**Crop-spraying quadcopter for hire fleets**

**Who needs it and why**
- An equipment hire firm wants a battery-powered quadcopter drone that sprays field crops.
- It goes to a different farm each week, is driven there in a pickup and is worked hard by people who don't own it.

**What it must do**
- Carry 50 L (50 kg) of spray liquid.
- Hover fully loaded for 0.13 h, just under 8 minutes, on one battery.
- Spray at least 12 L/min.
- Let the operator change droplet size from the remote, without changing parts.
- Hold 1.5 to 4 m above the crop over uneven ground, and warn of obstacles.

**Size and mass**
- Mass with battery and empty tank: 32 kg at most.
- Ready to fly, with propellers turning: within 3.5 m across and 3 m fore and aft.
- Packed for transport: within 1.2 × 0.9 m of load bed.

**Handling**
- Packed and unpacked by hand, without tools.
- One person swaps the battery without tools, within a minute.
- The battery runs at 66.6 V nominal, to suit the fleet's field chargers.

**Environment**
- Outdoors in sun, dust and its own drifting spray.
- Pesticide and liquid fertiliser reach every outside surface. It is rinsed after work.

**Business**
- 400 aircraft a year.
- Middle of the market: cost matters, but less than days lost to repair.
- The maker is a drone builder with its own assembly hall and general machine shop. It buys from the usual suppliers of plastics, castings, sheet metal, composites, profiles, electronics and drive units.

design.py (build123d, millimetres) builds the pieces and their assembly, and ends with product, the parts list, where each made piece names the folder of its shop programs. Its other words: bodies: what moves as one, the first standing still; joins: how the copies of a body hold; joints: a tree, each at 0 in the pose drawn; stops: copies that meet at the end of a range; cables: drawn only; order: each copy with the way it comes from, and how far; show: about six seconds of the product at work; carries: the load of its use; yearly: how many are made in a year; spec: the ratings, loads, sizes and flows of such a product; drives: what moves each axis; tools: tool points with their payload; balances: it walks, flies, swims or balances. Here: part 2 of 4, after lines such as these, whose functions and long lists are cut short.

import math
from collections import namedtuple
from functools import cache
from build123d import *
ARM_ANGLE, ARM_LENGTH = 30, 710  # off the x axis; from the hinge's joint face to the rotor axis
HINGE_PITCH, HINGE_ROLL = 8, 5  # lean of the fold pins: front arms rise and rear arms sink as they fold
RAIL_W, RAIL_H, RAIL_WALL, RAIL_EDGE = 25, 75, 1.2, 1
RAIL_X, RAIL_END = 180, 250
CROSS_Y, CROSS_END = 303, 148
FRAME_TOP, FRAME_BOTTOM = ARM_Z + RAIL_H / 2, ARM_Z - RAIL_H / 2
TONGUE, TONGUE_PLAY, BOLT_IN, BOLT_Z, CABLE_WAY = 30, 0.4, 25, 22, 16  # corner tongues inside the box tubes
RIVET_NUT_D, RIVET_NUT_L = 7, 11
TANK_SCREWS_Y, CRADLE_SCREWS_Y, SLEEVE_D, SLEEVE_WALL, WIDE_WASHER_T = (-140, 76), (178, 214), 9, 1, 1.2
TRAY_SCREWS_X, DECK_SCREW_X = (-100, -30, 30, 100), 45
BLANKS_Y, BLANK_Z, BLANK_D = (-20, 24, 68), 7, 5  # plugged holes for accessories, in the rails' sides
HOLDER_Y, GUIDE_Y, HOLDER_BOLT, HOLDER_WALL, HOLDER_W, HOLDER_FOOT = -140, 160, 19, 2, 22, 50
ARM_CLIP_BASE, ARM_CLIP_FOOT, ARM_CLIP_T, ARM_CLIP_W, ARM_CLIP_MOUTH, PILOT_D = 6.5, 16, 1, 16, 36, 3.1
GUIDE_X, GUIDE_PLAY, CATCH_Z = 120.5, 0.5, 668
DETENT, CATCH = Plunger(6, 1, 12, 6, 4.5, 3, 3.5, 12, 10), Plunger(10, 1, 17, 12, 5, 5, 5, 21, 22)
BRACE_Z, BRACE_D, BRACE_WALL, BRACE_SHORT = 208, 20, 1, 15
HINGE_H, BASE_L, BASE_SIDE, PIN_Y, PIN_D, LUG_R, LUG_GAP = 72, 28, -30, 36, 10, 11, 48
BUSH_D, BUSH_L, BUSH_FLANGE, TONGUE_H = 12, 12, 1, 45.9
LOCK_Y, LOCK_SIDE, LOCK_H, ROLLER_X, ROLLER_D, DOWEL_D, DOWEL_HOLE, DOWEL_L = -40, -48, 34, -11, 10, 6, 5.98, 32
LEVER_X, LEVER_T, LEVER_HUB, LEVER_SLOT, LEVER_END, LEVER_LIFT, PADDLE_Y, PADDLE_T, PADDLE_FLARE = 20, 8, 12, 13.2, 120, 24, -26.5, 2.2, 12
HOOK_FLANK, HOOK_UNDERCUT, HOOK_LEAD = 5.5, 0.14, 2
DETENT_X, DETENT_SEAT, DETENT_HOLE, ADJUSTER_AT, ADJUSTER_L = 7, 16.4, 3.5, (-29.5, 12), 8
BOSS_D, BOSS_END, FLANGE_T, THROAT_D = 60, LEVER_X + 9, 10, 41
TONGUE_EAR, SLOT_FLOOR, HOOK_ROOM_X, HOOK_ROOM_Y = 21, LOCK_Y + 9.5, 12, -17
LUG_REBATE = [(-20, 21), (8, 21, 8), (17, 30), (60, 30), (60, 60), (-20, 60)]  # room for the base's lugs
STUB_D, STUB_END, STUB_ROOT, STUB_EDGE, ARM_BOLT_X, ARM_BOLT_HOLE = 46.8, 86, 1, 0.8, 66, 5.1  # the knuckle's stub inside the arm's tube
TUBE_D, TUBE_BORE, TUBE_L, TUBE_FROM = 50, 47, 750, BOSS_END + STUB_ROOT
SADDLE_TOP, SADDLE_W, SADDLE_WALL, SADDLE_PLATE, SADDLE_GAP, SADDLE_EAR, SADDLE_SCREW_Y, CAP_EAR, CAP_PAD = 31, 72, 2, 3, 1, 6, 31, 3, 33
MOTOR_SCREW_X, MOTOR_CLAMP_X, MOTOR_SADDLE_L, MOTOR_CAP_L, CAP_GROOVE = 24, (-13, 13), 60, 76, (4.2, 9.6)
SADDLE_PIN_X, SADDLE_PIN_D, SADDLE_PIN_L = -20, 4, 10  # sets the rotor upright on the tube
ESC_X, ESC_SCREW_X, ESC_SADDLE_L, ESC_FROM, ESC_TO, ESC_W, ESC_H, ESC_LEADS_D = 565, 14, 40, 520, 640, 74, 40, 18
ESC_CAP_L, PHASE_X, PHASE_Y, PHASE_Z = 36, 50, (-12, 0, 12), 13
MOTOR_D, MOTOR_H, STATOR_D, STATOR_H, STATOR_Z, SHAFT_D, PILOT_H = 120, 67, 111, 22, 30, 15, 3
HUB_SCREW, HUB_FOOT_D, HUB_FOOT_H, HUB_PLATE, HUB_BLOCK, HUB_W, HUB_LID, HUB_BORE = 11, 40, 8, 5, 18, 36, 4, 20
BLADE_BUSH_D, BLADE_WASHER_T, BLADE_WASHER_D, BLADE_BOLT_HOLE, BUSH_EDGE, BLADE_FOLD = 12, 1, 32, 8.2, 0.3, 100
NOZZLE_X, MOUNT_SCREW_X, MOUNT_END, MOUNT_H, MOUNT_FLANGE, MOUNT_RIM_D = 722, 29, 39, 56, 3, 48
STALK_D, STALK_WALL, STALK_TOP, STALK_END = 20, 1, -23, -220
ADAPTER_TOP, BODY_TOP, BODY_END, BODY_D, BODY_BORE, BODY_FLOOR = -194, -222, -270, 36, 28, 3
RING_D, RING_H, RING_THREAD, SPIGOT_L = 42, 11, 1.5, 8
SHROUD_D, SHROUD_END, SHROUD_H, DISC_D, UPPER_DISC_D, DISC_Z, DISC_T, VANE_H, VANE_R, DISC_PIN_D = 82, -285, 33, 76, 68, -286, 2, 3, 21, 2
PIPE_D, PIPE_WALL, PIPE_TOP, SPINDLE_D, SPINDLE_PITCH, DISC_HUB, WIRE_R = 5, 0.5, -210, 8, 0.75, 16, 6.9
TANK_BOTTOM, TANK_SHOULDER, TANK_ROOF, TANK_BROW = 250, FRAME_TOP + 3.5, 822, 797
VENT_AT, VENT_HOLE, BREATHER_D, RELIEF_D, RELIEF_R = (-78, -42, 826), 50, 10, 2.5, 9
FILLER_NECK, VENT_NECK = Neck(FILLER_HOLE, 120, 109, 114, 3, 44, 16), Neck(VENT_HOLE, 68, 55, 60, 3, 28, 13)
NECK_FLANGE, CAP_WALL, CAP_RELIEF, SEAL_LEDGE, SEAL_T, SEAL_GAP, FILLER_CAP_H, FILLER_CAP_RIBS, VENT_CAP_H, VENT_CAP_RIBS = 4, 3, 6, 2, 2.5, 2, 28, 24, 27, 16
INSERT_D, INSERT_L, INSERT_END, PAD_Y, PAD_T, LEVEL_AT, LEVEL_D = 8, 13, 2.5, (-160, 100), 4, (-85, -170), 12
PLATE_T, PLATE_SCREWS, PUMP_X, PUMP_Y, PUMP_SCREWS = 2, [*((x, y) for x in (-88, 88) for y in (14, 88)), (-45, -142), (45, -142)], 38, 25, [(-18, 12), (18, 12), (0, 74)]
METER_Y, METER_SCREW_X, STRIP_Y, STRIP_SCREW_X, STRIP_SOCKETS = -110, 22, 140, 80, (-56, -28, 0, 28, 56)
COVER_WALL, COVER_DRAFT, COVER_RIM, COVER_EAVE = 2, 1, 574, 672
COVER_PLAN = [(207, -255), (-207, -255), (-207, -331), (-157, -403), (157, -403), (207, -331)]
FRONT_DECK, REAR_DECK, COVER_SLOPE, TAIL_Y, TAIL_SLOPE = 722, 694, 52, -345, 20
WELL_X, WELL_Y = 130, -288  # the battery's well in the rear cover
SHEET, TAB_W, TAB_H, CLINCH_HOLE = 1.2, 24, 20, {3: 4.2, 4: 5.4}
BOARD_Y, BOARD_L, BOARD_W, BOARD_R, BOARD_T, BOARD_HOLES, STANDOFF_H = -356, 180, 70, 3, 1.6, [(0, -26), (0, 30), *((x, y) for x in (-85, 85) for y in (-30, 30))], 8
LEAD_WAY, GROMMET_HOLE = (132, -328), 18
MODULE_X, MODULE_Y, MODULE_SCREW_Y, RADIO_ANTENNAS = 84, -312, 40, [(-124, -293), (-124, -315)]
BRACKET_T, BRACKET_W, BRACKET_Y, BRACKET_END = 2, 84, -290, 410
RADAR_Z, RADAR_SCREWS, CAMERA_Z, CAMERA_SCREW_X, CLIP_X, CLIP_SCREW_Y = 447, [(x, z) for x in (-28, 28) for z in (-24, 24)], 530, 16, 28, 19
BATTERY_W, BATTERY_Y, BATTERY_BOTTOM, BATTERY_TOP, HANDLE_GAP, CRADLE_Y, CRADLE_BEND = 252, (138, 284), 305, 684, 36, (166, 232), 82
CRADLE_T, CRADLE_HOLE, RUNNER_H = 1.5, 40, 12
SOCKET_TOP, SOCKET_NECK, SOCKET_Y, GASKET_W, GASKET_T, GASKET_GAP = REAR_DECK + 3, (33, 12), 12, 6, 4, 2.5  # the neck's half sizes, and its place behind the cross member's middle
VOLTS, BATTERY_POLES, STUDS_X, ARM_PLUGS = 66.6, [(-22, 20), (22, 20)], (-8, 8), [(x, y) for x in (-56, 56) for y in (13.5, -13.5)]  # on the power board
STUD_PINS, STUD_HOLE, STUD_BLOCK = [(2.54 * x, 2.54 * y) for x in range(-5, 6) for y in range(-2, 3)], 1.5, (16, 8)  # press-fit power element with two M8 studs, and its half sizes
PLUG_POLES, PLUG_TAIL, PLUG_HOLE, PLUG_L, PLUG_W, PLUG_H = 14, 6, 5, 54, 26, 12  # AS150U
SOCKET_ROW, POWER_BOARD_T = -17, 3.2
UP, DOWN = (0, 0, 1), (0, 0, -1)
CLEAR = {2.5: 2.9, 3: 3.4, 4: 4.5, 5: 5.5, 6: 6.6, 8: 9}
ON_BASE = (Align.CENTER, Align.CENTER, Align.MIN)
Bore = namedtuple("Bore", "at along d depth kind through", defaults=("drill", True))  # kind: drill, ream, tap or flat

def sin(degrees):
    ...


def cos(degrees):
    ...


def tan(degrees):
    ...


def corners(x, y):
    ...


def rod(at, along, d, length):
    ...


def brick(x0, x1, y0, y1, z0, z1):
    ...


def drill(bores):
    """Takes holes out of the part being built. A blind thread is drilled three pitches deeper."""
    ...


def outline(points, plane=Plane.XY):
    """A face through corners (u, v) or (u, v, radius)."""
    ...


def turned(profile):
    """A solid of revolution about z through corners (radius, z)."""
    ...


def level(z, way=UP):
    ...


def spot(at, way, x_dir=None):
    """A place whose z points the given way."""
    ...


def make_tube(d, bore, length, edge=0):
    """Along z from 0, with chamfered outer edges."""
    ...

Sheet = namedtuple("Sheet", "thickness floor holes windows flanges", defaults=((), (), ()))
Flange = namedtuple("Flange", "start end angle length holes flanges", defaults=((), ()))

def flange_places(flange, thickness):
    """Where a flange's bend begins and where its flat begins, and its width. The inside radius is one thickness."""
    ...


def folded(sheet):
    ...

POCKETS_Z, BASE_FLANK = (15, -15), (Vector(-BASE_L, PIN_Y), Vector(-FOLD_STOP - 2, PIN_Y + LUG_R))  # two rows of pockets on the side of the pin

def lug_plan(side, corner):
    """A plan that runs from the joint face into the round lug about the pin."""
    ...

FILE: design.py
# The knuckle is drawn with x along the arm's tube; its joint face and pin lean.
KNUCKLE_HINGE = Rot(0, HINGE_PITCH, 0)


STUB_WAY = Vector(0, sin(HINGE_ROLL), cos(HINGE_ROLL))  # upright, once the knuckle is on the frame
STUB_BORE = Bore(Vector(ARM_BOLT_X, 0, 0) + STUB_WAY * STUB_D / 2, -STUB_WAY, ARM_BOLT_HOLE, STUB_D)
KNUCKLE_POCKETS = [Bore((12 + z * tan(HINGE_PITCH), PIN_Y + LUG_R, z - 2), (0, -1, 0), 8, 8, "flat", False) for z in POCKETS_Z]


def knuckle_bores():
    """In the hinge's own axes: for the bushes, the lever's dowel, and the detent's spot face and thread."""
    return [Bore((0, PIN_Y, TONGUE_H / 2), DOWN, BUSH_D, TONGUE_H, "ream"), Bore((LEVER_X, LOCK_Y, LOCK_H / 2 + 4), DOWN, DOWEL_HOLE, LOCK_H + 3, "ream"),
            Bore((DETENT_X, LOCK_Y, DETENT_SEAT + 10), DOWN, DETENT.thread + 4, 10, "flat", False), Bore((DETENT_X, LOCK_Y, DETENT_SEAT), DOWN, DETENT.thread, DETENT_SEAT - LEVER_SLOT / 2, "tap")]


def eared_boss(ears):
    """The boss seen along the tube, with ears (y at the tip, half height) blended into it."""
    with BuildSketch() as section:
        Circle(BOSS_D / 2)
        for tip, half in ears:
            add(outline([(0, -half), (tip, -half), (tip, half), (0, half)]))
        fillet([v for v in section.vertices() if abs(math.hypot(v.X, v.Y) - BOSS_D / 2) < 0.01 and any(abs(abs(v.Y) - half) < 0.01 for _, half in ears)], 4.2)
    return Plane.YZ * section.sketch


def knuckle_boss():
    """All that is square to the tube."""
    edge, half = PIN_Y + LUG_R, LOCK_H / 2
    tongue, lock = (edge, 27), (LOCK_SIDE, half)
    with BuildPart() as boss:
        flange = [(edge, -27), (edge, 27), (20, 31, 10), (-20, 31, 10), (LOCK_SIDE, half), (LOCK_SIDE, -half), (-20, -31, 10), (20, -31, 10)]
        extrude(outline(flange, Plane.YZ.offset(FLANGE_T)), -40)
        extrude(eared_boss([tongue, lock]), TONGUE_EAR)
        extrude(eared_boss([lock]), BOSS_END)
        add(rod((0, 0, 0), (1, 0, 0), STUB_D, STUB_END))
        add(rod((-40, 0, 0), (1, 0, 0), THROAT_D, 150), mode=Mode.SUBTRACT)
    return boss.part


@cache
def knuckle_blank():
    edge, slot = PIN_Y + LUG_R, LEVER_SLOT / 2
    with BuildPart() as knuckle:
        add(knuckle_boss())
        chamfer(knuckle.faces().sort_by(Axis.X)[-1].edges(), STUB_EDGE)
        fillet(knuckle.faces().filter_by(Axis.X).sort_by(Axis.X)[-2].inner_wires()[0].edges(), STUB_ROOT)
        extrude(KNUCKLE_HINGE * lug_plan([(0, -60), (120, -60), (120, edge), (0, edge)], 4.2), 60, both=True, mode=Mode.INTERSECT)
        for way in (1, -1):
            extrude(KNUCKLE_HINGE * outline(LUG_REBATE, level(way * TONGUE_H / 2)), way * 30, mode=Mode.SUBTRACT)
        add(KNUCKLE_HINGE * brick(-10, 60, -60, SLOT_FLOOR, -slot, slot), mode=Mode.SUBTRACT)
        hook_room = outline([(-10, -slot), (HOOK_ROOM_X, -slot, 4.2), (HOOK_ROOM_X, slot, 4.2), (-10, slot)], Plane.XZ.offset(-HOOK_ROOM_Y))
        extrude(KNUCKLE_HINGE * hook_room, 40, mode=Mode.SUBTRACT)
    return knuckle.part


@cache
def make_hinge_knuckle():
    hinge = Plane(KNUCKLE_HINGE)
    with BuildPart() as knuckle:
        add(knuckle_blank())
        drill([STUB_BORE, *KNUCKLE_POCKETS, *(b._replace(at=hinge.from_local_coords(b.at), along=-hinge.z_dir) for b in knuckle_bores())])
    return knuckle.part


def make_mirrored_hinge_knuckle():
    return mirror(make_hinge_knuckle(), Plane.XY)


LEVER_BORES = [Bore((LEVER_X, LOCK_Y, LEVER_HUB / 2), DOWN, DOWEL_D + 0.1, LEVER_HUB), Bore((DETENT_X, LOCK_Y, LEVER_T / 2), DOWN, DETENT_HOLE, LEVER_T)]
PADDLE_FROM, PADDLE_WAIST = 37, 76


@cache
def lever_casting():
    """The hook passes inside the roller and closes behind it. Its flank is undercut: it is tightest at the tip, 9 degrees before it is shut, and from there
    the arm's pull draws it home. The paddle follows the tube and ends in a lip for the finger. Lifted, its back lies flat on the slot's floor."""
    x, y, r, outer, lip = ROLLER_X, LOCK_Y, ROLLER_D / 2, PADDLE_Y - PADDLE_T, LEVER_END - 2 * PADDLE_FLARE
    heel, toe = ((Location((LEVER_X, y), LEVER_LIFT) * Pos(u - LEVER_X, SLOT_FLOOR - y)).position for u in (HOOK_ROOM_X + 2.5, HOOK_ROOM_X - 1))
    tip = LEVER_X - math.sqrt((LEVER_X - x + r - HOOK_UNDERCUT) ** 2 - HOOK_FLANK ** 2)
    end = y - HOOK_FLANK - HOOK_LEAD
    plan = [(LEVER_END, PADDLE_Y - PADDLE_FLARE, 0.8), (lip, PADDLE_Y, 12), (42, PADDLE_Y, 8), (32, heel.Y, 5), (heel.X, heel.Y), (toe.X, toe.Y, 2), (-2, y + 12, 4), (x - 11.5, y + 12, 8), (x - 11.5, end, 3),
            (tip - 0.5, end, 0.5), (tip, y - HOOK_FLANK), (x - r, y), (x - r, y + r, r), (x + r + 1, y + r, 4), (-2, end, 4), (LEVER_X + 7, end, 8), (33, y + 1.5, 8), (44, outer, 10),
            (lip - 0.6, outer, 10), (LEVER_END - 1.1, outer + 0.3 - PADDLE_FLARE, 0.8)]
    rise = [(42, 16), (58, 16), (PADDLE_WAIST, 7), (LEVER_END + 1, 7)]
    side = [(-30, -LEVER_T / 2), (PADDLE_FROM, -LEVER_T / 2, 4), *((u, u * tan(HINGE_PITCH) - h) for u, h in rise), *((u, u * tan(HINGE_PITCH) + h) for u, h in rise[::-1]),
            (PADDLE_FROM, LEVER_T / 2, 4), (-30, LEVER_T / 2)]
    with BuildPart() as lever:
        extrude(outline(plan), 40, both=True)
        extrude(outline(side, Plane.XZ), 60, mode=Mode.INTERSECT)
        with BuildSketch():  # the flank is hollow
            with BuildLine():
                flank = RadiusArc((tip, y - HOOK_FLANK), (x - r, y), LEVER_X - x + r)
                Line(flank @ 1, flank @ 0)
            make_face()
        extrude(amount=LEVER_T, both=True, mode=Mode.SUBTRACT)
        with Locations((LEVER_X, y)):
            Cylinder(DOWEL_D, LEVER_HUB)
    return lever.part


@cache
def make_lock_lever():
    with BuildPart() as lever:
        add(lever_casting())
        drill(LEVER_BORES)
    return lever.part


def make_mirrored_lock_lever():
    return mirror(make_lock_lever(), Plane.XY)


PIN_HEAD_D, PIN_HEAD_H, PIN_SHANK_D, PIN_SHANK_L, PIN_L, PIN_THREAD = 16, 3, PIN_D - 0.04, HINGE_H - 2, HINGE_H + 12, 8
PIN_PROFILE = [(0, -PIN_L), (PIN_THREAD / 2 - 0.8, -PIN_L), (PIN_THREAD / 2, 0.8 - PIN_L), (PIN_THREAD / 2, -PIN_SHANK_L), (PIN_SHANK_D / 2 - 0.5, -PIN_SHANK_L), (PIN_SHANK_D / 2, 0.5 - PIN_SHANK_L),
               (PIN_SHANK_D / 2, 0), (PIN_HEAD_D / 2, 0), (PIN_HEAD_D / 2, PIN_HEAD_H), (0, PIN_HEAD_H)]
PIN_FLATS = 13


def make_hinge_pin():
    with BuildPart() as pin:
        revolve(outline(PIN_PROFILE, Plane.XZ), Axis.Z)
        for side in (1, -1):
            add(brick(side * PIN_FLATS / 2, side * PIN_HEAD_D, -10, 10, 0, 10), mode=Mode.SUBTRACT)
    return pin.part


ROLLER_L, ROLLER_BORE = LEVER_SLOT - 0.4, DOWEL_D + 0.1


def make_lock_roller():
    return make_tube(ROLLER_D, ROLLER_BORE, ROLLER_L, BUSH_EDGE)


# ================================================================ Arm

def make_arm_tube():
    with BuildPart() as tube:
        add(rod((TUBE_FROM, 0, 0), (1, 0, 0), TUBE_D, TUBE_L))
        add(rod((TUBE_FROM, 0, 0), (1, 0, 0), TUBE_BORE, TUBE_L), mode=Mode.SUBTRACT)
        drill([Bore((ARM_BOLT_X, 0, TUBE_D / 2), DOWN, ARM_BOLT_HOLE, TUBE_D), Bore((ESC_X, 0, TUBE_D / 2), DOWN, ESC_LEADS_D, 10),
               Bore((NOZZLE_X, 0, -TUBE_D / 2), UP, STALK_D + 0.5, 10), Bore((ARM_LENGTH + SADDLE_PIN_X, 0, TUBE_D / 2), DOWN, SADDLE_PIN_D + 0.1, 5)])
    return tube.part


def make_end_cap():
    """Plugs the tube; its fin guards the motor's clamp."""
    r = TUBE_BORE / 2
    with BuildPart() as cap:
        with BuildSketch():
            Circle(TUBE_D / 2 + 1)
            add(outline([(0, 20), (0, -20), (48, -6, 4), (48, 6, 4)]))
        extrude(amount=2)
        add(turned([(r - 0.02, 0), (r - 0.17, -12), (r - 0.6, -13), (r - 1.8, -13), (r - 2, 0)]))
    return cap.part


def saddle_section():
    """The upper half of a tube clamp, with the seat for a motor or a controller."""
    r, w, low, under = TUBE_D / 2, SADDLE_W / 2, SADDLE_GAP / 2, SADDLE_TOP - SADDLE_PLATE
    with BuildSketch() as section:
        Circle(r + SADDLE_WALL)
        add(outline([(-w, low), (w, low), (w, low + SADDLE_EAR, 1), (-w, low + SADDLE_EAR, 1)]))
        add(outline([(-w, under, 1), (-12, under), (-12, 20), (12, 20), (12, under), (w, under, 1), (w, SADDLE_TOP, 1), (-w, SADDLE_TOP, 1)]))
        fillet([v for v in section.vertices() if abs(v.X) < r + SADDLE_WALL and low < v.Y < SADDLE_TOP], 1)
        Circle(r, mode=Mode.SUBTRACT)
        add(outline([(-w, low), (w, low), (w, -w), (-w, -w)]), mode=Mode.SUBTRACT)
    return section.sketch


def cap_section():
    """The lower half, with its ears and a ribbed pad for the nozzle."""
    r, w, top = TUBE_D / 2, SADDLE_W / 2, -SADDLE_GAP / 2
    with BuildSketch() as section:
        Circle(r + SADDLE_WALL)
        add(outline([(-w, top), (w, top), (w, top - CAP_EAR, 1), (-w, top - CAP_EAR, 1)]))
        add(outline([(-12, -20), (12, -20), (12, -CAP_PAD, 1), (-12, -CAP_PAD, 1)]))
        fillet([v for v in section.vertices() if abs(math.hypot(v.X, v.Y) - r - SADDLE_WALL) < 0.01 and v.Y < top - 1], 0.8)
        for side in (1, -1):
            floor = [(side * x, -math.sqrt((r + SADDLE_WALL + 0.2) ** 2 - x * x), 1) for x in CAP_GROOVE]
            add(outline([*floor, *((x, -w) for x, _, _ in floor[::-1])]), mode=Mode.SUBTRACT)
        Circle(r, mode=Mode.SUBTRACT)
        add(outline([(-w, top), (w, top), (w, w), (-w, w)]), mode=Mode.SUBTRACT)
    return section.sketch


def clamp_screws(places):
    return [(x, side * SADDLE_SCREW_Y) for x in places for side in (1, -1)]


def saddle_bores(clamp_places, seat_x):
    """Threads for the cap's screws; holes for the seat's screws, and a way for them through the ears."""
    seats, low = corners(seat_x, SADDLE_SCREW_Y), SADDLE_GAP / 2
    return [*(Bore((x, y, low), UP, 4, SADDLE_EAR, "tap") for x, y in clamp_screws(clamp_places)), *(Bore((x, y, low), UP, 7.4, SADDLE_EAR) for x, y in seats),
            *(Bore((x, y, SADDLE_TOP), DOWN, CLEAR[4], SADDLE_PLATE) for x, y in seats)]


def cap_bores(clamp_places):
    return [Bore((x, y, -SADDLE_GAP / 2), DOWN, CLEAR[4], CAP_EAR) for x, y in clamp_screws(clamp_places)]


Length = namedtuple("Length", "section start end bores")
NOZZLE_OUT = NOZZLE_X - ARM_LENGTH
MOTOR_SADDLE = Length(saddle_section, -MOTOR_SADDLE_L / 2, MOTOR_SADDLE_L / 2,
                      [*saddle_bores(MOTOR_CLAMP_X, MOTOR_SCREW_X), Bore((SADDLE_PIN_X, 0, SADDLE_TOP), DOWN, SADDLE_PIN_D - 0.02, 7, "ream"), Bore((0, 0, SADDLE_TOP), DOWN, ESC_LEADS_D, 10)])
MOTOR_CAP = Length(cap_section, -MOTOR_SADDLE_L / 2, MOTOR_CAP_L - MOTOR_SADDLE_L / 2,
                   [*cap_bores(MOTOR_CLAMP_X), Bore((NOZZLE_OUT, 0, -CAP_PAD), UP, STALK_D + 0.5, 12), *(Bore((NOZZLE_OUT + s * MOUNT_SCREW_X, 0, -CAP_PAD), UP, 4, 8.5, "tap") for s in (1, -1)),
                    *(Bore((x, y, -SADDLE_GAP / 2), DOWN, 7.4, CAP_EAR) for x, y in corners(MOTOR_SCREW_X, SADDLE_SCREW_Y))])  # a driver reaches the motor's screws
ESC_SADDLE = Length(saddle_section, -ESC_SADDLE_L / 2, ESC_SADDLE_L / 2, [*saddle_bores([0], ESC_SCREW_X), Bore((0, 0, SADDLE_TOP), DOWN, ESC_LEADS_D, 10)])
ESC_CAP = Length(cap_section, -ESC_CAP_L / 2, ESC_CAP_L / 2, [*cap_bores([0]), Bore((0, 0, -CAP_PAD), UP, STALK_D + 0.5, 12)])  # the large hole saves weight


def sawn(length):
    section = Plane.YZ.offset(length.start) * length.section()
    with BuildPart() as piece:
        extrude(section, length.end - length.start, dir=(1, 0, 0))
        drill(length.bores)
    return piece.part


def make_motor_saddle():
    return sawn(MOTOR_SADDLE)


def make_motor_cap():
    return sawn(MOTOR_CAP)


def make_controller_saddle():
    return sawn(ESC_SADDLE)


def make_controller_cap():
    return sawn(ESC_CAP)


# ================================================================ Nozzle

def nozzle_mount_skin():
    """Drawn upside down, on its flange. Between the flange and the rim its ribs are drawn along x."""
    rim, under = MOUNT_RIM_D / 2, MOUNT_H - MOUNT_FLANGE
    with BuildPart() as mount:
        half = [(MOUNT_END, -12, 4), (MOUNT_END, 12, 4), (12, 23, 10), (-12, 23, 10)]
        extrude(outline(half + [(-x, -y, r) for x, y, r in half]), MOUNT_FLANGE)
        add(turned([(0, 0), (21, 0), (19.5, under), (rim, under), (rim, MOUNT_H, 1), (0, MOUNT_H)]))
        for x, y in corners(1, 8):
            ends = [outline([(y - w, 1), (y + w, 1), (y + w, high), (y - w, high)], Plane.YZ.offset(x * u)).outer_wire() for u, w, high in ((17, 1.2, 30), (MOUNT_END - 1, 0.9, MOUNT_FLANGE + 0.5))]
            add(Solid.make_loft(ends, ruled=True))
    return mount.part


def make_nozzle_mount():
    r = STALK_D / 2
    with BuildPart() as mount:
        add(nozzle_mount_skin())
        room = [(0, 0), (18.7, 0), (17.3, MOUNT_H - 2.3, 0.8), (r + 2.4, MOUNT_H - 2.3, 0.8), (r + 2, MOUNT_H - 22), (r + 0.3, MOUNT_H - 22), (r + 0.08, MOUNT_H), (0, MOUNT_H)]
        add(turned(room), mode=Mode.SUBTRACT)
        drill([Bore((s * MOUNT_SCREW_X, 0, 0), UP, CLEAR[4], MOUNT_FLANGE) for s in (1, -1)])
    return mount.part


# Two screws in the adapter enter holes in the stalk. Without them the head slides off, and brings the drip valve and its hose joint out
STALK_L, HEAD_SCREW_Z, ADAPTER_NECK_D = STALK_TOP - STALK_END, 10, 30
STALK_BORE = Bore((0, STALK_D / 2, BODY_TOP + HEAD_SCREW_Z - STALK_END), (0, -1, 0), 4.1, STALK_D)


def make_nozzle_stalk():
    with BuildPart() as stalk:
        add(make_tube(STALK_D, STALK_D - 2 * STALK_WALL, STALK_L))
        drill([STALK_BORE])
    return stalk.part


# Adapter, ring and body are drawn about the body's top face.
ADAPTER_H, ADAPTER_FLOOR, ADAPTER_FLANGE, ADAPTER_D = ADAPTER_TOP - BODY_TOP, STALK_END - BODY_TOP, 2.5, 33.4
SPIGOT_D, SEAL_GROOVE = BODY_BORE - 0.08, (25.6, -5, 2)  # diameter, lower edge and width, for a 25 x 1.5 O-ring
ADAPTER_OUTSIDE = [(SPIGOT_D / 2 - 0.5, -SPIGOT_L), (SPIGOT_D / 2, 0.5 - SPIGOT_L), (SPIGOT_D / 2, 0), (ADAPTER_D / 2, 0), (ADAPTER_D / 2, ADAPTER_FLANGE),
                   (ADAPTER_NECK_D / 2, ADAPTER_FLANGE), (ADAPTER_NECK_D / 2, HEAD_SCREW_Z + 4), (11, ADAPTER_H)]
ADAPTER_BORES = [Bore((0, 0, ADAPTER_FLOOR), DOWN, PIPE_D + 0.1, ADAPTER_FLOOR + SPIGOT_L, "ream"), Bore((WIRE_R, 0, -SPIGOT_L), UP, 3.4, ADAPTER_FLOOR + SPIGOT_L)]  # the motor's lead is potted in the second
STALK_SOCKET_D = STALK_D + 0.1
HEAD_THREADS = [Bore((0, s * ADAPTER_NECK_D / 2, HEAD_SCREW_Z), (0, -s, 0), 4, 5.5, "tap") for s in (1, -1)]


def make_nozzle_adapter():
    with BuildPart() as adapter:
        revolve(outline([(0, -SPIGOT_L), *ADAPTER_OUTSIDE, (STALK_SOCKET_D / 2, ADAPTER_H), (STALK_SOCKET_D / 2, ADAPTER_FLOOR), (0, ADAPTER_FLOOR)], Plane.XZ), Axis.Z)
        d, low, width = SEAL_GROOVE
        add(turned([(d / 2, low), (20, low), (20, low + width), (d / 2, low + width)]), mode=Mode.SUBTRACT)
        drill(ADAPTER_BORES + HEAD_THREADS)
    return adapter.part


RING_TOP, RING_MOUTH = ADAPTER_FLANGE + 2, ADAPTER_NECK_D + 0.4
RING_PROFILE = [(BODY_D / 2, RING_TOP - RING_H), (RING_D / 2 - 0.6, RING_TOP - RING_H), (RING_D / 2, RING_TOP - RING_H + 0.6), (RING_D / 2, RING_TOP), (RING_MOUTH / 2, RING_TOP),
                (RING_MOUTH / 2, ADAPTER_FLANGE), (BODY_D / 2 + 0.2, ADAPTER_FLANGE), (BODY_D / 2 + 0.2, 0), (BODY_D / 2, 0)]


def make_nozzle_ring():
    """A knurled union nut, M36 x 1.5."""
    with BuildPart() as ring:
        revolve(outline(RING_PROFILE, Plane.XZ), Axis.Z)
    return ring.part


BODY_L, BODY_WAIST, BODY_THREAD_L, BODY_HOLE = BODY_TOP - BODY_END, 31, 10, 16
BODY_PROFILE = [(BODY_HOLE / 2, -BODY_L), (BODY_WAIST / 2, -BODY_L), (BODY_WAIST / 2, -BODY_THREAD_L), (BODY_D / 2, -BODY_THREAD_L), (BODY_D / 2, -1), (BODY_D / 2 - 1, 0),
                (BODY_BORE / 2 + 0.5, 0), (BODY_BORE / 2, -1), (BODY_BORE / 2, BODY_FLOOR - BODY_L), (BODY_HOLE / 2, BODY_FLOOR - BODY_L)]


def make_nozzle_body():
    with BuildPart() as body:
        revolve(outline(BODY_PROFILE, Plane.XZ), Axis.Z)
    return body.part


def shroud_shape(wall):
    r, neck = SHROUD_D / 2 - wall, BODY_WAIST / 2 + 2.1 - wall
    with BuildPart() as shroud:
        add(turned([(0, 0), (r, 0), (r - 0.15, 5 - wall / 2, 3 - wall), (neck + 0.2, 24 - wall / 2, 3 + wall), (neck, SHROUD_H), (0, SHROUD_H)]))
        with Locations((-30, 0, 0)):  # blank boss for a side inlet
            Cone(7.5 - wall, 6.5 - wall, 27 - wall, align=ON_BASE)
    return shroud.part


def make_nozzle_shroud():
    with BuildPart() as shroud:
        add(shroud_shape(0))
        add(shroud_shape(2), mode=Mode.SUBTRACT)
    return shroud.part


def make_upper_disc(core=None):
    """Screwed on the spindle, which turns clockwise and so keeps it tight. The core's radii are given for the moulding, before it is tapped."""
    low, high = core or (SPINDLE_D / 2, SPINDLE_D / 2)
    with BuildPart() as disc:
        add(turned([(low, 0), (UPPER_DISC_D / 2, 0), (UPPER_DISC_D / 2, DISC_T), (7, DISC_T, 1), (6.8, DISC_HUB), (high, DISC_HUB)]))
        with PolarLocations(VANE_R, 3):
            Cylinder(DISC_PIN_D / 2 + 0.05, DISC_T, align=ON_BASE, mode=Mode.SUBTRACT)
    return disc.part


def make_lower_disc():
    """Liquid falls on its middle, runs out between the vanes and is torn by the teeth."""
    with BuildPart() as disc:
        Cylinder(DISC_D / 2, DISC_T, align=ON_BASE)
        with BuildSketch(level(DISC_T)):
            with PolarLocations(VANE_R, 12):
                Rectangle(24, 1.2)
            with PolarLocations(DISC_D / 2 - 1.6, 36, 5):
                Rectangle(2.2, 1.2)
            with PolarLocations(VANE_R, 3):
                Circle(DISC_PIN_D / 2 + 0.4)
        extrude(amount=VANE_H)
        with PolarLocations(VANE_R, 3), Locations((0, 0, DISC_T + VANE_H)):  # pins that locate the upper disc
            Cylinder(DISC_PIN_D / 2, DISC_T, align=ON_BASE)
    return disc.part


PIPE_L = PIPE_TOP - DISC_Z


def make_feed_pipe():
    return make_tube(PIPE_D, PIPE_D - 2 * PIPE_WALL, PIPE_L)


# ================================================================ Sheet pieces

TRAY_Z = FRAME_BOTTOM - SHEET


def tray_tabs():
    """Four tabs that lean with the cover's skirt."""
    tabs = []
    for a, b, along in ((COVER_PLAN[2], COVER_PLAN[3], 58), (COVER_PLAN[3], COVER_PLAN[4], 50), (COVER_PLAN[3], COVER_PLAN[4], -50), (COVER_PLAN[4], COVER_PLAN[5], -58)):
        way = (Vector(*b) - Vector(*a)).normalized()
        inward = COVER_WALL / cos(COVER_DRAFT) + 2 * SHEET / cos(COVER_DRAFT) + (TRAY_Z + 2 * SHEET - COVER_RIM) * tan(COVER_DRAFT)
        middle = Vector(*(a if along > 0 else b)) + way * along + Vector(-way.Y, way.X) * inward
        start, end = middle - way * TAB_W / 2, middle + way * TAB_W / 2
        tabs.append(Flange((start.X, start.Y), (end.X, end.Y), 90 + COVER_DRAFT, TAB_H, [(TAB_H / 2 + 1, TAB_W / 2, CLINCH_HOLE[4])]))
    return tabs


def tab_seats():
    """On each tab's hole, on its outer face, with z pointing out."""
    return [Pos(0, 0, TRAY_Z) * flange_places(tab, SHEET)[1] * Pos(*tab.holes[0][:2]) * Rot(180, 0, 0) for tab in tray_tabs()]


def tray_sheet():
    side, front, _, _ = tray_tabs()
    way = (Vector(*side.end) - Vector(*side.start)).normalized()
    first, knee = Vector(*side.start) - way * 8, Vector(*side.end) + way * (front.start[1] - side.end[1]) / way.Y
    half = [(-146, -292, 4), (-146, -340, 4), (first.X, first.Y), (knee.X, knee.Y), (-58, front.start[1]), (-48, -415, 4)]
    holes = [*((x, -CROSS_Y, CLEAR[5]) for x in TRAY_SCREWS_X), *((x, BOARD_Y + y, CLINCH_HOLE[3]) for x, y in BOARD_HOLES), (*LEAD_WAY, GROMMET_HOLE)]
    return Sheet(SHEET, half + [(-p[0], *p[1:]) for p in half[::-1]], holes, (), tray_tabs())


def make_tray():
    return folded(tray_sheet())


MODULE_SCREWS = [(x, MODULE_Y + s * MODULE_SCREW_Y) for x in (0, MODULE_X, -MODULE_X) for s in (1, -1)]
DECK_HALF = [(-169, -259.5, 2), (-169, -316, 5), (-132, -316, 8), (-104, -359, 5)]  # reaches to the cover's inner wall, and so closes the bay underneath
DECK = Sheet(SHEET, DECK_HALF + [(-x, y, r) for x, y, r in DECK_HALF[::-1]],
             [*((s * DECK_SCREW_X, -CROSS_Y, CLEAR[5]) for s in (1, -1)), *((x, y, CLINCH_HOLE[3]) for x, y in MODULE_SCREWS)],
             [[(x + u, MODULE_Y + v, 5) for u, v in corners(20, 24)] for x in (0, MODULE_X, -MODULE_X)])


def make_avionics_deck():
    return folded(DECK)


# Closes the rear bay underneath, beside the battery's well. Drawn in place for the right; the left one is turned over.
CLOSING_PLATE = Sheet(SHEET, [(70, 291, 2), (WELL_X + 3, 291, 3), (WELL_X + 3, 259.5, 2), (169, 259.5, 2), (169, 314, 2), (70, 314, 2)])


def make_closing_plate():
    return folded(CLOSING_PLATE)


def cradle_sheet():
    """A stirrup that hangs from the rails and carries the battery, whose runners straddle its floor."""
    x, width, t = BATTERY_W / 2 + 1, CRADLE_Y[1] - CRADLE_Y[0], CRADLE_T
    rise = (FRAME_BOTTOM - BATTERY_BOTTOM - 3 * t * (1 - cos(CRADLE_BEND))) / sin(CRADLE_BEND)
    reach = RAIL_X - x - 3 * t * sin(CRADLE_BEND) - rise * cos(CRADLE_BEND)
    flanges = []
    for side in (1, -1):
        start, end = (side * x, CRADLE_Y[side < 0]), (side * x, CRADLE_Y[side > 0])
        ear = Flange((rise, 0), (rise, width), -CRADLE_BEND, reach + 11, [(reach, abs(y - start[1]), CLEAR[5]) for y in CRADLE_SCREWS_Y])
        flanges.append(Flange(start, end, CRADLE_BEND, rise, [(u, width / 2, CRADLE_HOLE) for u in (40, 100, 160, 220)], [ear]))
    return Sheet(t, [(-x, CRADLE_Y[0]), (x, CRADLE_Y[0]), (x, CRADLE_Y[1]), (-x, CRADLE_Y[1])], [(u, sum(CRADLE_Y) / 2, CRADLE_HOLE) for u in (-90, -30, 30, 90)], (), flanges)


def make_battery_cradle():
    return folded(cradle_sheet())


def bracket_sheet():
    """Hangs under the front tray; camera and radar are screwed to its upright."""
    w, t, top = BRACKET_W / 2, BRACKET_T, TRAY_Z - 2 * BRACKET_T
    holes = [(top - RADAR_Z - z, w + x, CLEAR[4]) for x, z in RADAR_SCREWS] + [(top - CAMERA_Z, w + s * CAMERA_SCREW_X, CLEAR[4]) for s in (1, -1)] + [(top - RADAR_Z, w, 44), (top - (RADAR_Z + CAMERA_Z) / 2 - 10, w, 40)]
    upright = Flange((w, BRACKET_Y), (-w, BRACKET_Y), -90, top - BRACKET_END, holes)
    return Sheet(t, [(w, BRACKET_Y), (-w, BRACKET_Y), (-w, -CROSS_Y - 14, 4), (w, -CROSS_Y - 14, 4)], [(x, -CROSS_Y, CLEAR[5]) for x in TRAY_SCREWS_X[1:3]], (), [upright])


def make_radar_bracket():
    return folded(bracket_sheet())


# Pumps and meter hang under this plate; the sealed connector strip stands on its rear edge.
PUMP_PLATE_HALF = [(-97, STRIP_Y + 12, 6), (-97, 4, 6), (-32, -12, 10), (-32, METER_Y - 4, 6), (PLATE_SCREWS[-2][0] - 20, PLATE_SCREWS[-2][1] - 9, 8)]
PUMP_FIXINGS = [(s * PUMP_X + x, PUMP_Y + y) for s in (1, -1) for x, y in PUMP_SCREWS] + [(s * METER_SCREW_X, METER_Y) for s in (1, -1)]
PUMP_PLATE = Sheet(PLATE_T, PUMP_PLATE_HALF + [(-x, y, r) for x, y, r in PUMP_PLATE_HALF[::-1]],
                   [*((x, y, CLEAR[5]) for x, y in PLATE_SCREWS), *((x, y, CLEAR[4]) for x, y in PUMP_FIXINGS), *((s * STRIP_SCREW_X, STRIP_Y, CLEAR[4]) for s in (1, -1))],
                   [[(x, middle + y, 6) for x, y in corners(wide, long)] for middle, wide, long in ((119, 72, 11), (68, 74, 21), (-38, 18, 58))])
# The tank's shoulder lies on a pad along each rail. The pads stand higher than the inserts' collars, and carry the weight.
TANK_PAD = Sheet(PAD_T, [(x, PAD_Y[y > 0], 3) for x, y in corners(RAIL_W / 2 - 1, 1)], [(0, y, 14) for y in TANK_SCREWS_Y])


def make_pump_plate():
    return folded(PUMP_PLATE)


def make_tank_pad():
    return folded(TANK_PAD)


# ================================================================ Boards

def make_board(thickness):
    with BuildPart() as board:
        with BuildSketch():
            RectangleRounded(BOARD_L, BOARD_W, BOARD_R)
            with Locations(*BOARD_HOLES):
                Circle(1.6, mode=Mode.SUBTRACT)
        extrude(amount=thickness)
    return board.part


def plug_poles(x, y):
    """Minus and plus of an arm's plug."""
    out = math.copysign(1, x)
    return [(x + out * PLUG_TAIL, y + side * out * PLUG_POLES / 2) for side in (1, -1)]


def make_power_board():
    with BuildPart() as board:
        add(make_board(POWER_BOARD_T))
        with BuildSketch():
            with Locations(*BATTERY_POLES), Locations(*STUD_PINS):
                Circle(STUD_HOLE / 2)
            with Locations(*(pole for plug in ARM_PLUGS for pole in plug_poles(*plug))):
                Circle(PLUG_HOLE / 2)
        extrude(amount=POWER_BOARD_T, mode=Mode.SUBTRACT)
    return board.part


def make_hub_board():
    return make_board(BOARD_T)


# ================================================================ Standard parts

CAP_HEAD = {3: 5.5, 4: 7, 5: 8.5, 6: 10}
BUTTON_HEAD = {3: (5.7, 1.65, 2), 4: (7.6, 2.2, 2.5), 5: (9.5, 2.75, 3), 8: (14, 4.4, 5)}  # across, high, key
LOCK_NUT = {5: (8, 4.7, 6.2), 8: (13, 6.8, 9.2)}  # across flats, hexagon, overall


def make_screw(d, length, head, key):
    with BuildPart() as screw:
        add(turned([(0, -length), (d / 2 - d / 10, -length), (d / 2, d / 10 - length), (d / 2, 0), *head, (0, head[-1][1])]))
        with BuildSketch(level(head[-1][1])):
            RegularPolygon(key / 2, 6, major_radius=False)
        extrude(amount=-0.55 * head[-1][1], mode=Mode.SUBTRACT)
    return screw.part


@cache
def make_cap_screw(d, length):
    r = CAP_HEAD[d] / 2
    return make_screw(d, length, [(r, 0), (r, 0.9 * d), (r - d / 10, d)], d - 1)


@cache
def make_button_screw(d, length):
    across, high, key = BUTTON_HEAD[d]
    return make_screw(d, length, [(across / 2, 0), (across / 2, 0.15 * high), (across * 0.42, 0.6 * high), (key * 0.63, high)], key)


@cache
def make_lock_nut(d):
    flats, hexagon, high = LOCK_NUT[d]
    with BuildPart() as nut:
        with BuildSketch():
            RegularPolygon(flats / 2, 6, major_radius=False)
        extrude(amount=hexagon)
        Cylinder(0.47 * flats, high, align=ON_BASE)
        Cylinder(d / 2, high, align=ON_BASE, mode=Mode.SUBTRACT)
    return nut.part


def make_revolved(profile):
    with BuildPart() as part:
        revolve(outline(profile, Plane.XZ), Axis.Z)
    return part.part


def make_tapping_screw():
    return make_revolved([(0, -13), (0.4, -13), (1.95, -9.9), (1.95, 0), (3.7, 0), (3.7, 1.85), (2.45, 3.25), (0, 3.25)])


def make_clinch_nut(d):
    r = {3: 3.15, 4: 3.95}[d]
    return make_revolved([(d / 2, -0.9), (CLINCH_HOLE[d] / 2, -0.9), (CLINCH_HOLE[d] / 2, 0), (r, 0), (r, d / 2), (d / 2, d / 2)])


def make_rivet_nut():
    return make_revolved([(2.5, 0), (RIVET_NUT_D / 2, 0), (RIVET_NUT_D / 2, -RIVET_NUT_L), (2.5, -RIVET_NUT_L)])


INSERT_COLLAR = TANK_SHOULDER - FRAME_TOP


def make_tank_insert():
    """Barbed and knurled, and pressed hot into its boss; its collar stands outside the wall."""
    r = INSERT_D / 2 + 0.04
    return make_revolved([(2.5, INSERT_COLLAR), (6, INSERT_COLLAR), (6, 0), (r, 0), (r, -INSERT_L, INSERT_END), (0, -INSERT_L), (0, 2 - INSERT_L), (2.5, 2 - INSERT_L)])

def make_hinge_bush():
    return make_revolved([(PIN_D / 2 + 0.01, BUSH_FLANGE), (9, BUSH_FLANGE), (9, 0), (BUSH_D / 2 + 0.02, 0), (BUSH_D / 2 + 0.02, -BUSH_L), (PIN_D / 2 + 0.01, -BUSH_L)])


def make_plunger(p):
    """The body of an index plunger, with its nose on z = 0. Its spring is not drawn."""
    r, guide, room = p.thread / 2, p.pin / 2 + 0.03, p.pin / 2 + 0.6
    with BuildPart() as plunger:
        add(turned([(0, 0), (r - 0.6, 0), (r, 0.6), (r, p.length), (0, p.length)]))
        with BuildSketch(level(p.length)):
            RegularPolygon(p.flats / 2 + 0.01, 6, major_radius=False)
        extrude(amount=p.hexagon)
        add(turned([(0, 0), (guide, 0), (guide, 4), (room, 4), (room, 6 + p.stroke), (guide, 6 + p.stroke), (guide, 2 * p.length), (0, 2 * p.length)]), mode=Mode.SUBTRACT)
    return plunger.part


def make_plunger_pin(p):
    """Pin, collar and knob."""
    r, foot, knob = p.pin / 2, p.length + p.hexagon + 0.3, p.knob / 2
    return make_revolved([(0, -p.stroke), (r - 0.4, -p.stroke), (r, 0.4 - p.stroke), (r, 4), (r + 0.5, 4), (r + 0.5, 6), (r, 6), (r, foot), (p.flats / 2, foot),
                          (p.flats / 2, foot + 0.5 * p.knob_l, 2), (knob, foot + 0.7 * p.knob_l), (knob, foot + p.knob_l, 1.5), (0, foot + p.knob_l)])


def make_lock_adjuster():
    """Its top bears on the knuckle. It is backed out until the lever snaps over centre, which leaves the lock without play."""
    with BuildPart() as screw:
        add(turned([(0, 0), (3, 0), (3, 0.6 - ADJUSTER_L), (2.4, -ADJUSTER_L), (0, -ADJUSTER_L)]))
        with BuildSketch():
            RegularPolygon(1.5, 6, major_radius=False)
        extrude(amount=-3, mode=Mode.SUBTRACT)
    return screw.part


def make_blanking_plug():
    r = BLANK_D / 2 + 0.045
    return make_revolved([(0, 1.6), (3, 1.2), (4.5, 0), (r, 0), (r, -1.3), (r - 0.4, -1.7), (0, -1.7)])


def make_lead_bush():
    r = ESC_LEADS_D / 2
    return make_tube(2 * r + 0.1, 2 * r - 2, 11, 0.4)


def make_stud_boot():
    """Covers a pole's two studs with their lugs and nuts, and grips the leads."""
    x, y = (half + 0.3 for half in STUD_BLOCK)
    with BuildPart() as boot:
        add(case(-x - 1.2, x + 1.2, -y - 1.2, y + 1.2, 0, 22, 2, 1))
        add(brick(-x, x, -y, y, 0, 20), mode=Mode.SUBTRACT)
        drill([Bore((stud, 0, 22), DOWN, 8, 2) for stud in STUDS_X])
    return boot.part


def make_socket_gasket():
    with BuildPart() as gasket:
        with BuildSketch():
            RectangleRounded(*(2 * (half + GASKET_W) for half in SOCKET_NECK), 4 + GASKET_W)
            RectangleRounded(*(2 * half for half in SOCKET_NECK), 4, mode=Mode.SUBTRACT)
        extrude(amount=GASKET_T)
    return gasket.part


def make_arm_clip():
    """A spring clip for a 50 mm tube that lies along x, with flared lips. The tube spreads each jaw by 7 mm (570 MPa), and snaps in and out at about 35 N."""
    r, middle, mouth, t = TUBE_D / 2 + 0.1, ARM_CLIP_BASE + TUBE_D / 2, ARM_CLIP_MOUTH / 2, ARM_CLIP_T
    lip = middle + math.sqrt(r ** 2 - mouth ** 2)
    with BuildPart() as clip:
        with BuildSketch(Plane.YZ):
            for more, mode in ((t, Mode.ADD), (0, Mode.SUBTRACT)):
                foot, neck, top = ARM_CLIP_FOOT / 2 - t + more, mouth + more / cos(45), 12 - 6 * more
                add(outline([(-foot, t - more, t + more), (foot, t - more, t + more), (foot, middle), (-foot, middle)]), mode=mode)
                add(outline([(-neck, lip), (neck, lip), (neck + top, lip + top), (-neck - top, lip + top)]), mode=mode)
                with Locations((0, middle)):
                    Circle(r + more, mode=mode)
        extrude(amount=ARM_CLIP_W / 2, both=True)
        drill([Bore((0, 0, 0), UP, CLEAR[4], t)])
    return clip.part


def make_cable_bush():
    r = CABLE_WAY / 2
    return make_revolved([(r - 1, -1.2), (r + 1.5, -1.2), (r + 1.5, 0), (r + 0.1, 0), (r + 0.1, TONGUE + 5), (r - 1, TONGUE + 5)])


def make_grommet():
    r = GROMMET_HOLE / 2
    return make_revolved([(r - 1.5, -1.5), (r + 2, -1.5), (r + 2, 0), (r, 0), (r, SHEET), (r + 2, SHEET), (r + 2, SHEET + 1.5), (r - 1.5, SHEET + 1.5)])


def make_breather_valve():
    """Drawn on the cap's top. Its bill lets in the 16 L/min of air that the pumps draw; its umbrella lifts off the cap's four holes when the tank warms up."""
    r, rim = BREATHER_D / 2, RELIEF_R + RELIEF_D + 1
    return make_revolved([(r - 1.5, 2), (rim, 0.6), (rim, 0), (r, 0), (r, -CAP_WALL), (r + 1, -CAP_WALL), (r - 1, -15), (r - 2, -15), (r - 1.5, -CAP_WALL)])


def make_o_ring():
    with BuildPart() as ring:
        Torus(13.3, 0.75)
    return ring.part


def make_neck_seal(n):
    return make_tube(n.thread - 2 * SEAL_LEDGE + 0.5, n.hole - 1, SEAL_T)


CLIP_GAP = 0.4  # under its feet, so that the screws draw it tight on the brace


def make_pipe_clip():
    r, tip = BRACE_D / 2, CLIP_SCREW_Y + 5
    foot = CLIP_GAP - r
    with BuildPart() as clip:
        with BuildSketch(Plane.YZ):
            Circle(r + 1)
            add(outline([(-r - 1, 0), (r + 1, 0), (r + 1, foot + 1), (tip, foot + 1), (tip, foot), (-tip, foot), (-tip, foot + 1), (-r - 1, foot + 1)]))
            Circle(r, mode=Mode.SUBTRACT)
            add(outline([(-r, 0), (r, 0), (r, -2 * r), (-r, -2 * r)]), mode=Mode.SUBTRACT)
        extrude(amount=6, both=True)
        drill([Bore((0, s * CLIP_SCREW_Y, foot + 1), DOWN, CLEAR[4], 1) for s in (1, -1)])
    return clip.part


# ================================================================ Bought units

def case(x0, x1, y0, y1, z0, z1, radius, edge=0):
    """A box with round upright corners and a broken top edge."""
    with BuildPart() as box:
        extrude(outline([(x0, y0, radius), (x1, y0, radius), (x1, y1, radius), (x0, y1, radius)], level(z0)), z1 - z0)
        if edge:
            chamfer(box.faces().sort_by(Axis.Z)[-1].edges(), edge)
    return box.part


def sockets(d, depth, places, along):
    return [Bore(at, along, d, depth, "thread", False) for at in places]


def barb(at, along, d, length):
    """A hose barb with its passage."""
    return spot(at, along) * turned([(d / 2 - 1, -2), (d / 2, -2), (d / 2, length - 7), (d / 2 + 0.6, length - 7), (d / 2 - 0.4, length), (d / 2 - 1, length)])


MOTOR_BEARINGS_Z, BEARING_D, BEARING_H, HUB_D = (5, 44), 32, 9, 44
MOTOR_THREADS = sockets(4, 9, [(x, y, 0) for x, y in corners(MOTOR_SCREW_X, SADDLE_SCREW_Y)], UP)
BELL_THREADS = sockets(5, 10, [(x, y, MOTOR_H) for x, y in corners(HUB_SCREW, HUB_SCREW)], DOWN)


def make_motor_base():
    r, hub, seat = MOTOR_D / 2 - 1, HUB_D / 2, BEARING_D / 2
    low, high = MOTOR_BEARINGS_Z[0] + BEARING_H, MOTOR_BEARINGS_Z[1]
    with BuildPart() as base:
        add(turned([(seat, 0), (r - 10, 0), (r, 8), (r, STATOR_Z - 2), (r - 2, STATOR_Z - 2), (r - 2, 9), (r - 11, 3), (hub + 2, 3), (hub + 2, STATOR_Z), (hub, STATOR_Z),
                    (hub, high + BEARING_H), (seat, high + BEARING_H), (seat, high), (seat - 2, high), (seat - 2, low), (seat, low)]))
        with Locations(*corners(MOTOR_SCREW_X, SADDLE_SCREW_Y)):
            Cylinder(4.5, 11, align=ON_BASE)
        with PolarLocations(r - 1, 12, 15), Locations((0, 0, 21)):
            Box(8, 18, 4, mode=Mode.SUBTRACT)
        drill(MOTOR_THREADS)
    return base.part


def make_motor_stator():
    """24 wound teeth."""
    with BuildPart() as stator:
        with BuildSketch(level(STATOR_Z)):
            Circle(34)
            with PolarLocations(43, 24):
                Rectangle(22, 4.5)
            with PolarLocations(STATOR_D / 2 - 1.4, 24):
                Rectangle(2.2, 11)
            Circle(HUB_D / 2, mode=Mode.SUBTRACT)
        extrude(amount=STATOR_H)
        with PolarLocations(44, 24), Locations((0, 0, STATOR_Z + STATOR_H / 2)):
            Box(17, 8.4, STATOR_H + 6)
    return stator.part


def make_motor_bell():
    """Bell, 28 magnets and shaft; air leaves through the slots under its crown."""
    r, top, shaft = MOTOR_D / 2, STATOR_Z + STATOR_H + 4, SHAFT_D / 2
    with BuildPart() as bell:
        add(turned([(0, 1.5), (10, 1.5), (10, MOTOR_BEARINGS_Z[0] - 0.05), (shaft, MOTOR_BEARINGS_Z[0] - 0.05), (shaft, 53.05), (10, 53.05), (10, 55), (23, 55), (23, MOTOR_H - 6), (r - 2, top + 3),
                    (r - 2, STATOR_Z - 1), (r, STATOR_Z - 1), (r, top + 3), (r - 4, top + 6), (30, MOTOR_H - 4), (27, MOTOR_H), (HUB_BORE / 2 - 0.15, MOTOR_H), (HUB_BORE / 2 - 0.15, MOTOR_H + PILOT_H - 0.5), (HUB_BORE / 2 - 0.65, MOTOR_H + PILOT_H), (0, MOTOR_H + PILOT_H)]))
        with PolarLocations(r - 2.7, 28), Locations((0, 0, STATOR_Z + STATOR_H / 2)):
            Box(2.4, 10, STATOR_H)
        with PolarLocations(r - 1, 14), Locations((0, 0, top - 0.5)):
            Box(6, 17, 4, mode=Mode.SUBTRACT)
        drill(BELL_THREADS)
    return bell.part


def make_motor_bearing():
    return make_tube(BEARING_D, SHAFT_D + 0.04, BEARING_H, 0.3)


ESC_THREADS = sockets(4, 9, [(x, y, 0) for x, y in corners(ESC_SCREW_X, SADDLE_SCREW_Y)], UP)


LID_FROM, LID_W, LID_SCREWS = -16, 46, [(32, 14), (32, -14)]


def make_motor_controller():
    """Two rooms under its lid hold screw terminals: for the supply, whose leads come up a duct, and for the motor's phases."""
    start, end, w = ESC_FROM - ESC_X, ESC_TO - ESC_X, ESC_W / 2
    with BuildPart() as controller:
        add(case(start, end, -w, w, 0, ESC_H, 5, 3))
        for side in (1, -1):
            for z in range(15, ESC_H - 4, 5):
                add(brick(start + 9, end - 9, side * (w - 4), side * (w + 1), z, z + 2.5), mode=Mode.SUBTRACT)
        for y in range(-24, 25, 8):
            add(brick(start + 9, LID_FROM - 2, y - 2, y + 2, ESC_H - 4, ESC_H + 1), mode=Mode.SUBTRACT)
        add(case(start, start + 6, -24, 24, ESC_H - 4, ESC_H + 7, 2))
        add(case(-12, 26, -19, 19, ESC_H - 18, ESC_H + 1, 3), mode=Mode.SUBTRACT)
        add(case(PHASE_X - 12, end + 5, -19, 19, PHASE_Z - 4, ESC_H + 1, 3), mode=Mode.SUBTRACT)
        with Locations(*((PHASE_X - 4, y, PHASE_Z - 4) for y in PHASE_Y), *((18, y, ESC_H - 18) for y in (9, -9))):
            Cylinder(4, 9, align=ON_BASE)
        drill([*ESC_THREADS, Bore((0, 0, 0), UP, ESC_LEADS_D - 2, ESC_H)])
    return controller.part


def make_terminal_lid():
    """On two captive screws; its hood reaches over the phase leads to the motor."""
    end, hood, w = ESC_TO - ESC_X + 0.3, ARM_LENGTH - ESC_X - MOTOR_D / 2 - 2, LID_W / 2
    with BuildPart() as lid:
        add(case(LID_FROM, hood, -w, w, ESC_H, ESC_H + 2, 2, 0.8))
        add(case(-10, 22, -19, 19, ESC_H, ESC_H + 5, 4, 1.5))
        for side in (1, -1):
            add(brick(end, hood - 2, side * w, side * (w - 2), 6, ESC_H))
        with Locations(*((x, y, ESC_H + 2) for x, y in LID_SCREWS)):
            add(make_button_screw(3, 1))
    return lid.part


SPRAY_MOTOR_L, SPINDLE_END = BODY_L - BODY_FLOOR - SPIGOT_L, DISC_Z - BODY_END - BODY_FLOOR


def make_spray_motor():
    """Drawn on the body's floor."""
    r = BODY_BORE / 2 - 0.05
    return make_revolved([(SPINDLE_D / 2 + 0.03, 0), (r, 0), (r, SPRAY_MOTOR_L), (PIPE_D / 2 + 0.5, SPRAY_MOTOR_L), (PIPE_D / 2 + 0.5, SPRAY_MOTOR_L - 2), (SPINDLE_D / 2 + 0.03, SPRAY_MOTOR_L - 2),
                          (SPINDLE_D / 2 + 0.03, 28.1), (8.3, 28.1), (8.3, 7.9), (SPINDLE_D / 2 + 0.03, 7.9)])


def make_spray_spindle():
    r, collar = SPINDLE_D / 2, SPINDLE_END + DISC_HUB
    return make_revolved([(3, SPINDLE_END), (r, SPINDLE_END), (r, collar), (5.5, collar), (5.5, -0.3), (r, -0.3), (r, 8), (8, 8), (8, 28), (r, 28), (r, SPRAY_MOTOR_L - 3), (3, SPRAY_MOTOR_L - 3)])


def make_drip_valve():
    return make_revolved([(PIPE_D / 2 - 0.04, -8), (5, -8), (5, 18), (3.2, 20), (3.2, 30), (2, 30), (2, 0), (PIPE_D / 2 - 0.04, 0)])


PUMP_AXIS, PUMP_INLET, PUMP_OUTLET = -33, -44, -15
PUMP_THREADS = sockets(4, 7, [(x, y, 0) for x, y in PUMP_SCREWS], DOWN)


def make_pump():
    """Hangs from z = 0, with its ports toward -y."""
    with BuildPart() as pump:
        add(Rot(-90, 0, 0) * case(-29, 29, 0, 60, 0, 50, 10, 3))
        add(case(-14, 14, 40, 82, -7.5, 0, 4))
        add(rod((0, 49, PUMP_AXIS), (0, 1, 0), 44, 11))
        add(rod((0, 59, PUMP_AXIS), (0, 1, 0), 41, 40))
        for x, z in corners(21, 22):
            add(rod((x, 1, z - 30), (0, -1, 0), 7, 4))
        add(barb((0, 0, PUMP_INLET), (0, -1, 0), 9, 16))
        add(barb((0, 0, PUMP_OUTLET), (0, -1, 0), 6, 16))
        drill(PUMP_THREADS)
    return pump.part


def make_pump_bell():
    with BuildPart() as bell:
        add(turned([(20.8, 60.3), (24, 60.3), (24, 102), (20, 106), (0, 106), (0, 99.1), (20.8, 99.1)]))
        with PolarLocations(13, 6), Locations((0, 0, 103)):
            Cylinder(3.5, 10, mode=Mode.SUBTRACT)
    return bell.part


METER_PORT = 8
METER_THREADS = sockets(4, 7, [(s * METER_SCREW_X, 0, 0) for s in (1, -1)], DOWN)


def make_flow_meter():
    with BuildPart() as meter:
        add(Rot(180, 0, 0) * case(-32, 32, -22, 22, 0, 28, 6, 3))
        for s in (1, -1):
            add(barb((s * 14, 22, -15), (0, 1, 0), 6, 14))
            add(barb((32, s * METER_PORT, -15), (1, 0, 0), 6, 14))
        drill(METER_THREADS)
    return meter.part


STRIP_THREADS = sockets(4, 7, [(s * STRIP_SCREW_X, 0, 0) for s in (1, -1)], UP)


def make_connector_strip():
    with BuildPart() as strip:
        add(case(-88, 88, -10, 10, 0, 12, 6, 1))
        for x in STRIP_SOCKETS:
            add(case(x - 10, x + 10, -7, 7, 11, 24, 3))
            add(case(x - 8, x + 8, -5, 5, 18, 25, 2), mode=Mode.SUBTRACT)
        drill(STRIP_THREADS)
    return strip.part


def make_level_sensor():
    return make_revolved([(0, -8), (9, -8), (9, 0), (LEVEL_D / 2, 0), (LEVEL_D / 2, 40), (4, 44), (0, 44)])


OUTLET_BARB, OUTLET_SEAT = 42, VENT_NECK.screwed + SEAL_GAP


def make_outlet_nut():
    """A union nut: it clamps the filter's flange on the seal once the barb points at the pump."""
    r, lip = VENT_NECK.thread / 2, OUTLET_SEAT + 3
    return make_revolved([(r, 0), (r + 4, 0), (r + 4, lip + 4, 2), (r - 3.3, lip + 4), (r - 3.3, lip), (r, lip)])


def make_outlet_filter():
    """Drawn upside down from its nut's rim: a cup with a strainer, a side barb and a drain."""
    r, seat = VENT_NECK.thread / 2, OUTLET_SEAT
    with BuildPart() as cup:
        add(turned([(r - 1.7, seat), (r - 1.7, seat + 3), (r - 3.5, seat + 3), (r - 4, 46), (11, 62), (11, 68), (7, 68), (7, 84), (4, 90), (0, 90), (0, 60), (r - 7, 44), (r - 7, seat)]))
        add(barb((r - 4, 0, 36), (1, 0, 0), 9, OUTLET_BARB - r + 4))
        add(rod((0, 0, 36), (1, 0, 0), 7, r), mode=Mode.SUBTRACT)
    return cup.part


def make_strainer():
    r = FILLER_NECK.hole / 2 - 2.5
    return make_revolved([(r - 2, 1.2), (r + 1.6, 1.2), (r + 1.6, 0), (r - 0.2, 0), (r - 0.2, -12), (r - 8, -85), (0, -85), (0, -84.4), (r - 8.6, -84.4), (r - 2, -12)])


def make_battery():
    """It slides down the guides in two grooves with flared mouths, whose ramps push the catches back until they spring into their slots.
    It stands on the cradle; its nose stays clear of the socket's top."""
    w, (front, rear), floor, half = BATTERY_W / 2, BATTERY_Y, GUIDE_X - GUIDE_PLAY, HOLDER_W / 2 + GUIDE_PLAY
    mouth, lead, nose, contacts, grip = BATTERY_BOTTOM - 1, BATTERY_BOTTOM + 35, SOCKET_TOP + 1.5, CROSS_Y + SOCKET_Y, BATTERY_TOP + HANDLE_GAP
    with BuildPart() as battery:
        add(case(-w, w, front, rear, BATTERY_BOTTOM, BATTERY_TOP, 14, 5))
        for side in (1, -1):
            groove = [outline([(side * x, GUIDE_Y + y) for x, y in ((floor - more, -half - more), (w + 1, -half - more), (w + 1, half + more), (floor - more, half + more))], level(z)).outer_wire()
                      for z, more in ((mouth, 9), (lead, 0), (BATTERY_TOP + 1, 0))]
            add(Solid.make_loft(groove, ruled=True), mode=Mode.SUBTRACT)
            add(brick(side * (floor - 6), side * w, GUIDE_Y - 5, GUIDE_Y + 5, CATCH_Z - CATCH.pin / 2 - 1.2, CATCH_Z + 6), mode=Mode.SUBTRACT)
            for y in (rear - 58, rear - 30):
                add(brick(side * (w - 3), side * (w + 1), y - 5, y + 5, BATTERY_BOTTOM + 25, 610), mode=Mode.SUBTRACT)
        for edge, way in zip(CRADLE_Y, (-1, 1)):
            runner = [(edge + way * u, BATTERY_BOTTOM - v) for u, v in ((0.8, 0), (0.8, 2), (8, RUNNER_H), (18, RUNNER_H), (20, 0))]
            extrude(outline(runner, Plane.YZ), w - 20, both=True)
        add(case(-40, 40, rear - 34, contacts + 20, nose, nose + 18, 6, 3))
        add(brick(-34, 34, rear - 34, rear - 8, BATTERY_TOP - 1, nose + 1))
        add(brick(-31, 31, contacts - 7, contacts + 7, nose - 1, nose + 13), mode=Mode.SUBTRACT)
        with BuildSketch(Plane.XZ.offset(-(front + rear) / 2)):  # handle
            add(outline([(-76, BATTERY_TOP - 2), (76, BATTERY_TOP - 2), (70, grip + 10, 10), (-70, grip + 10, 10)]))
            add(outline([(-62, BATTERY_TOP), (62, BATTERY_TOP), (58, grip, 5), (-58, grip, 5)]), mode=Mode.SUBTRACT)
        extrude(amount=11, both=True)
    return battery.part


SOCKET_SHOULDER = REAR_DECK - COVER_WALL - GASKET_GAP - FRAME_TOP
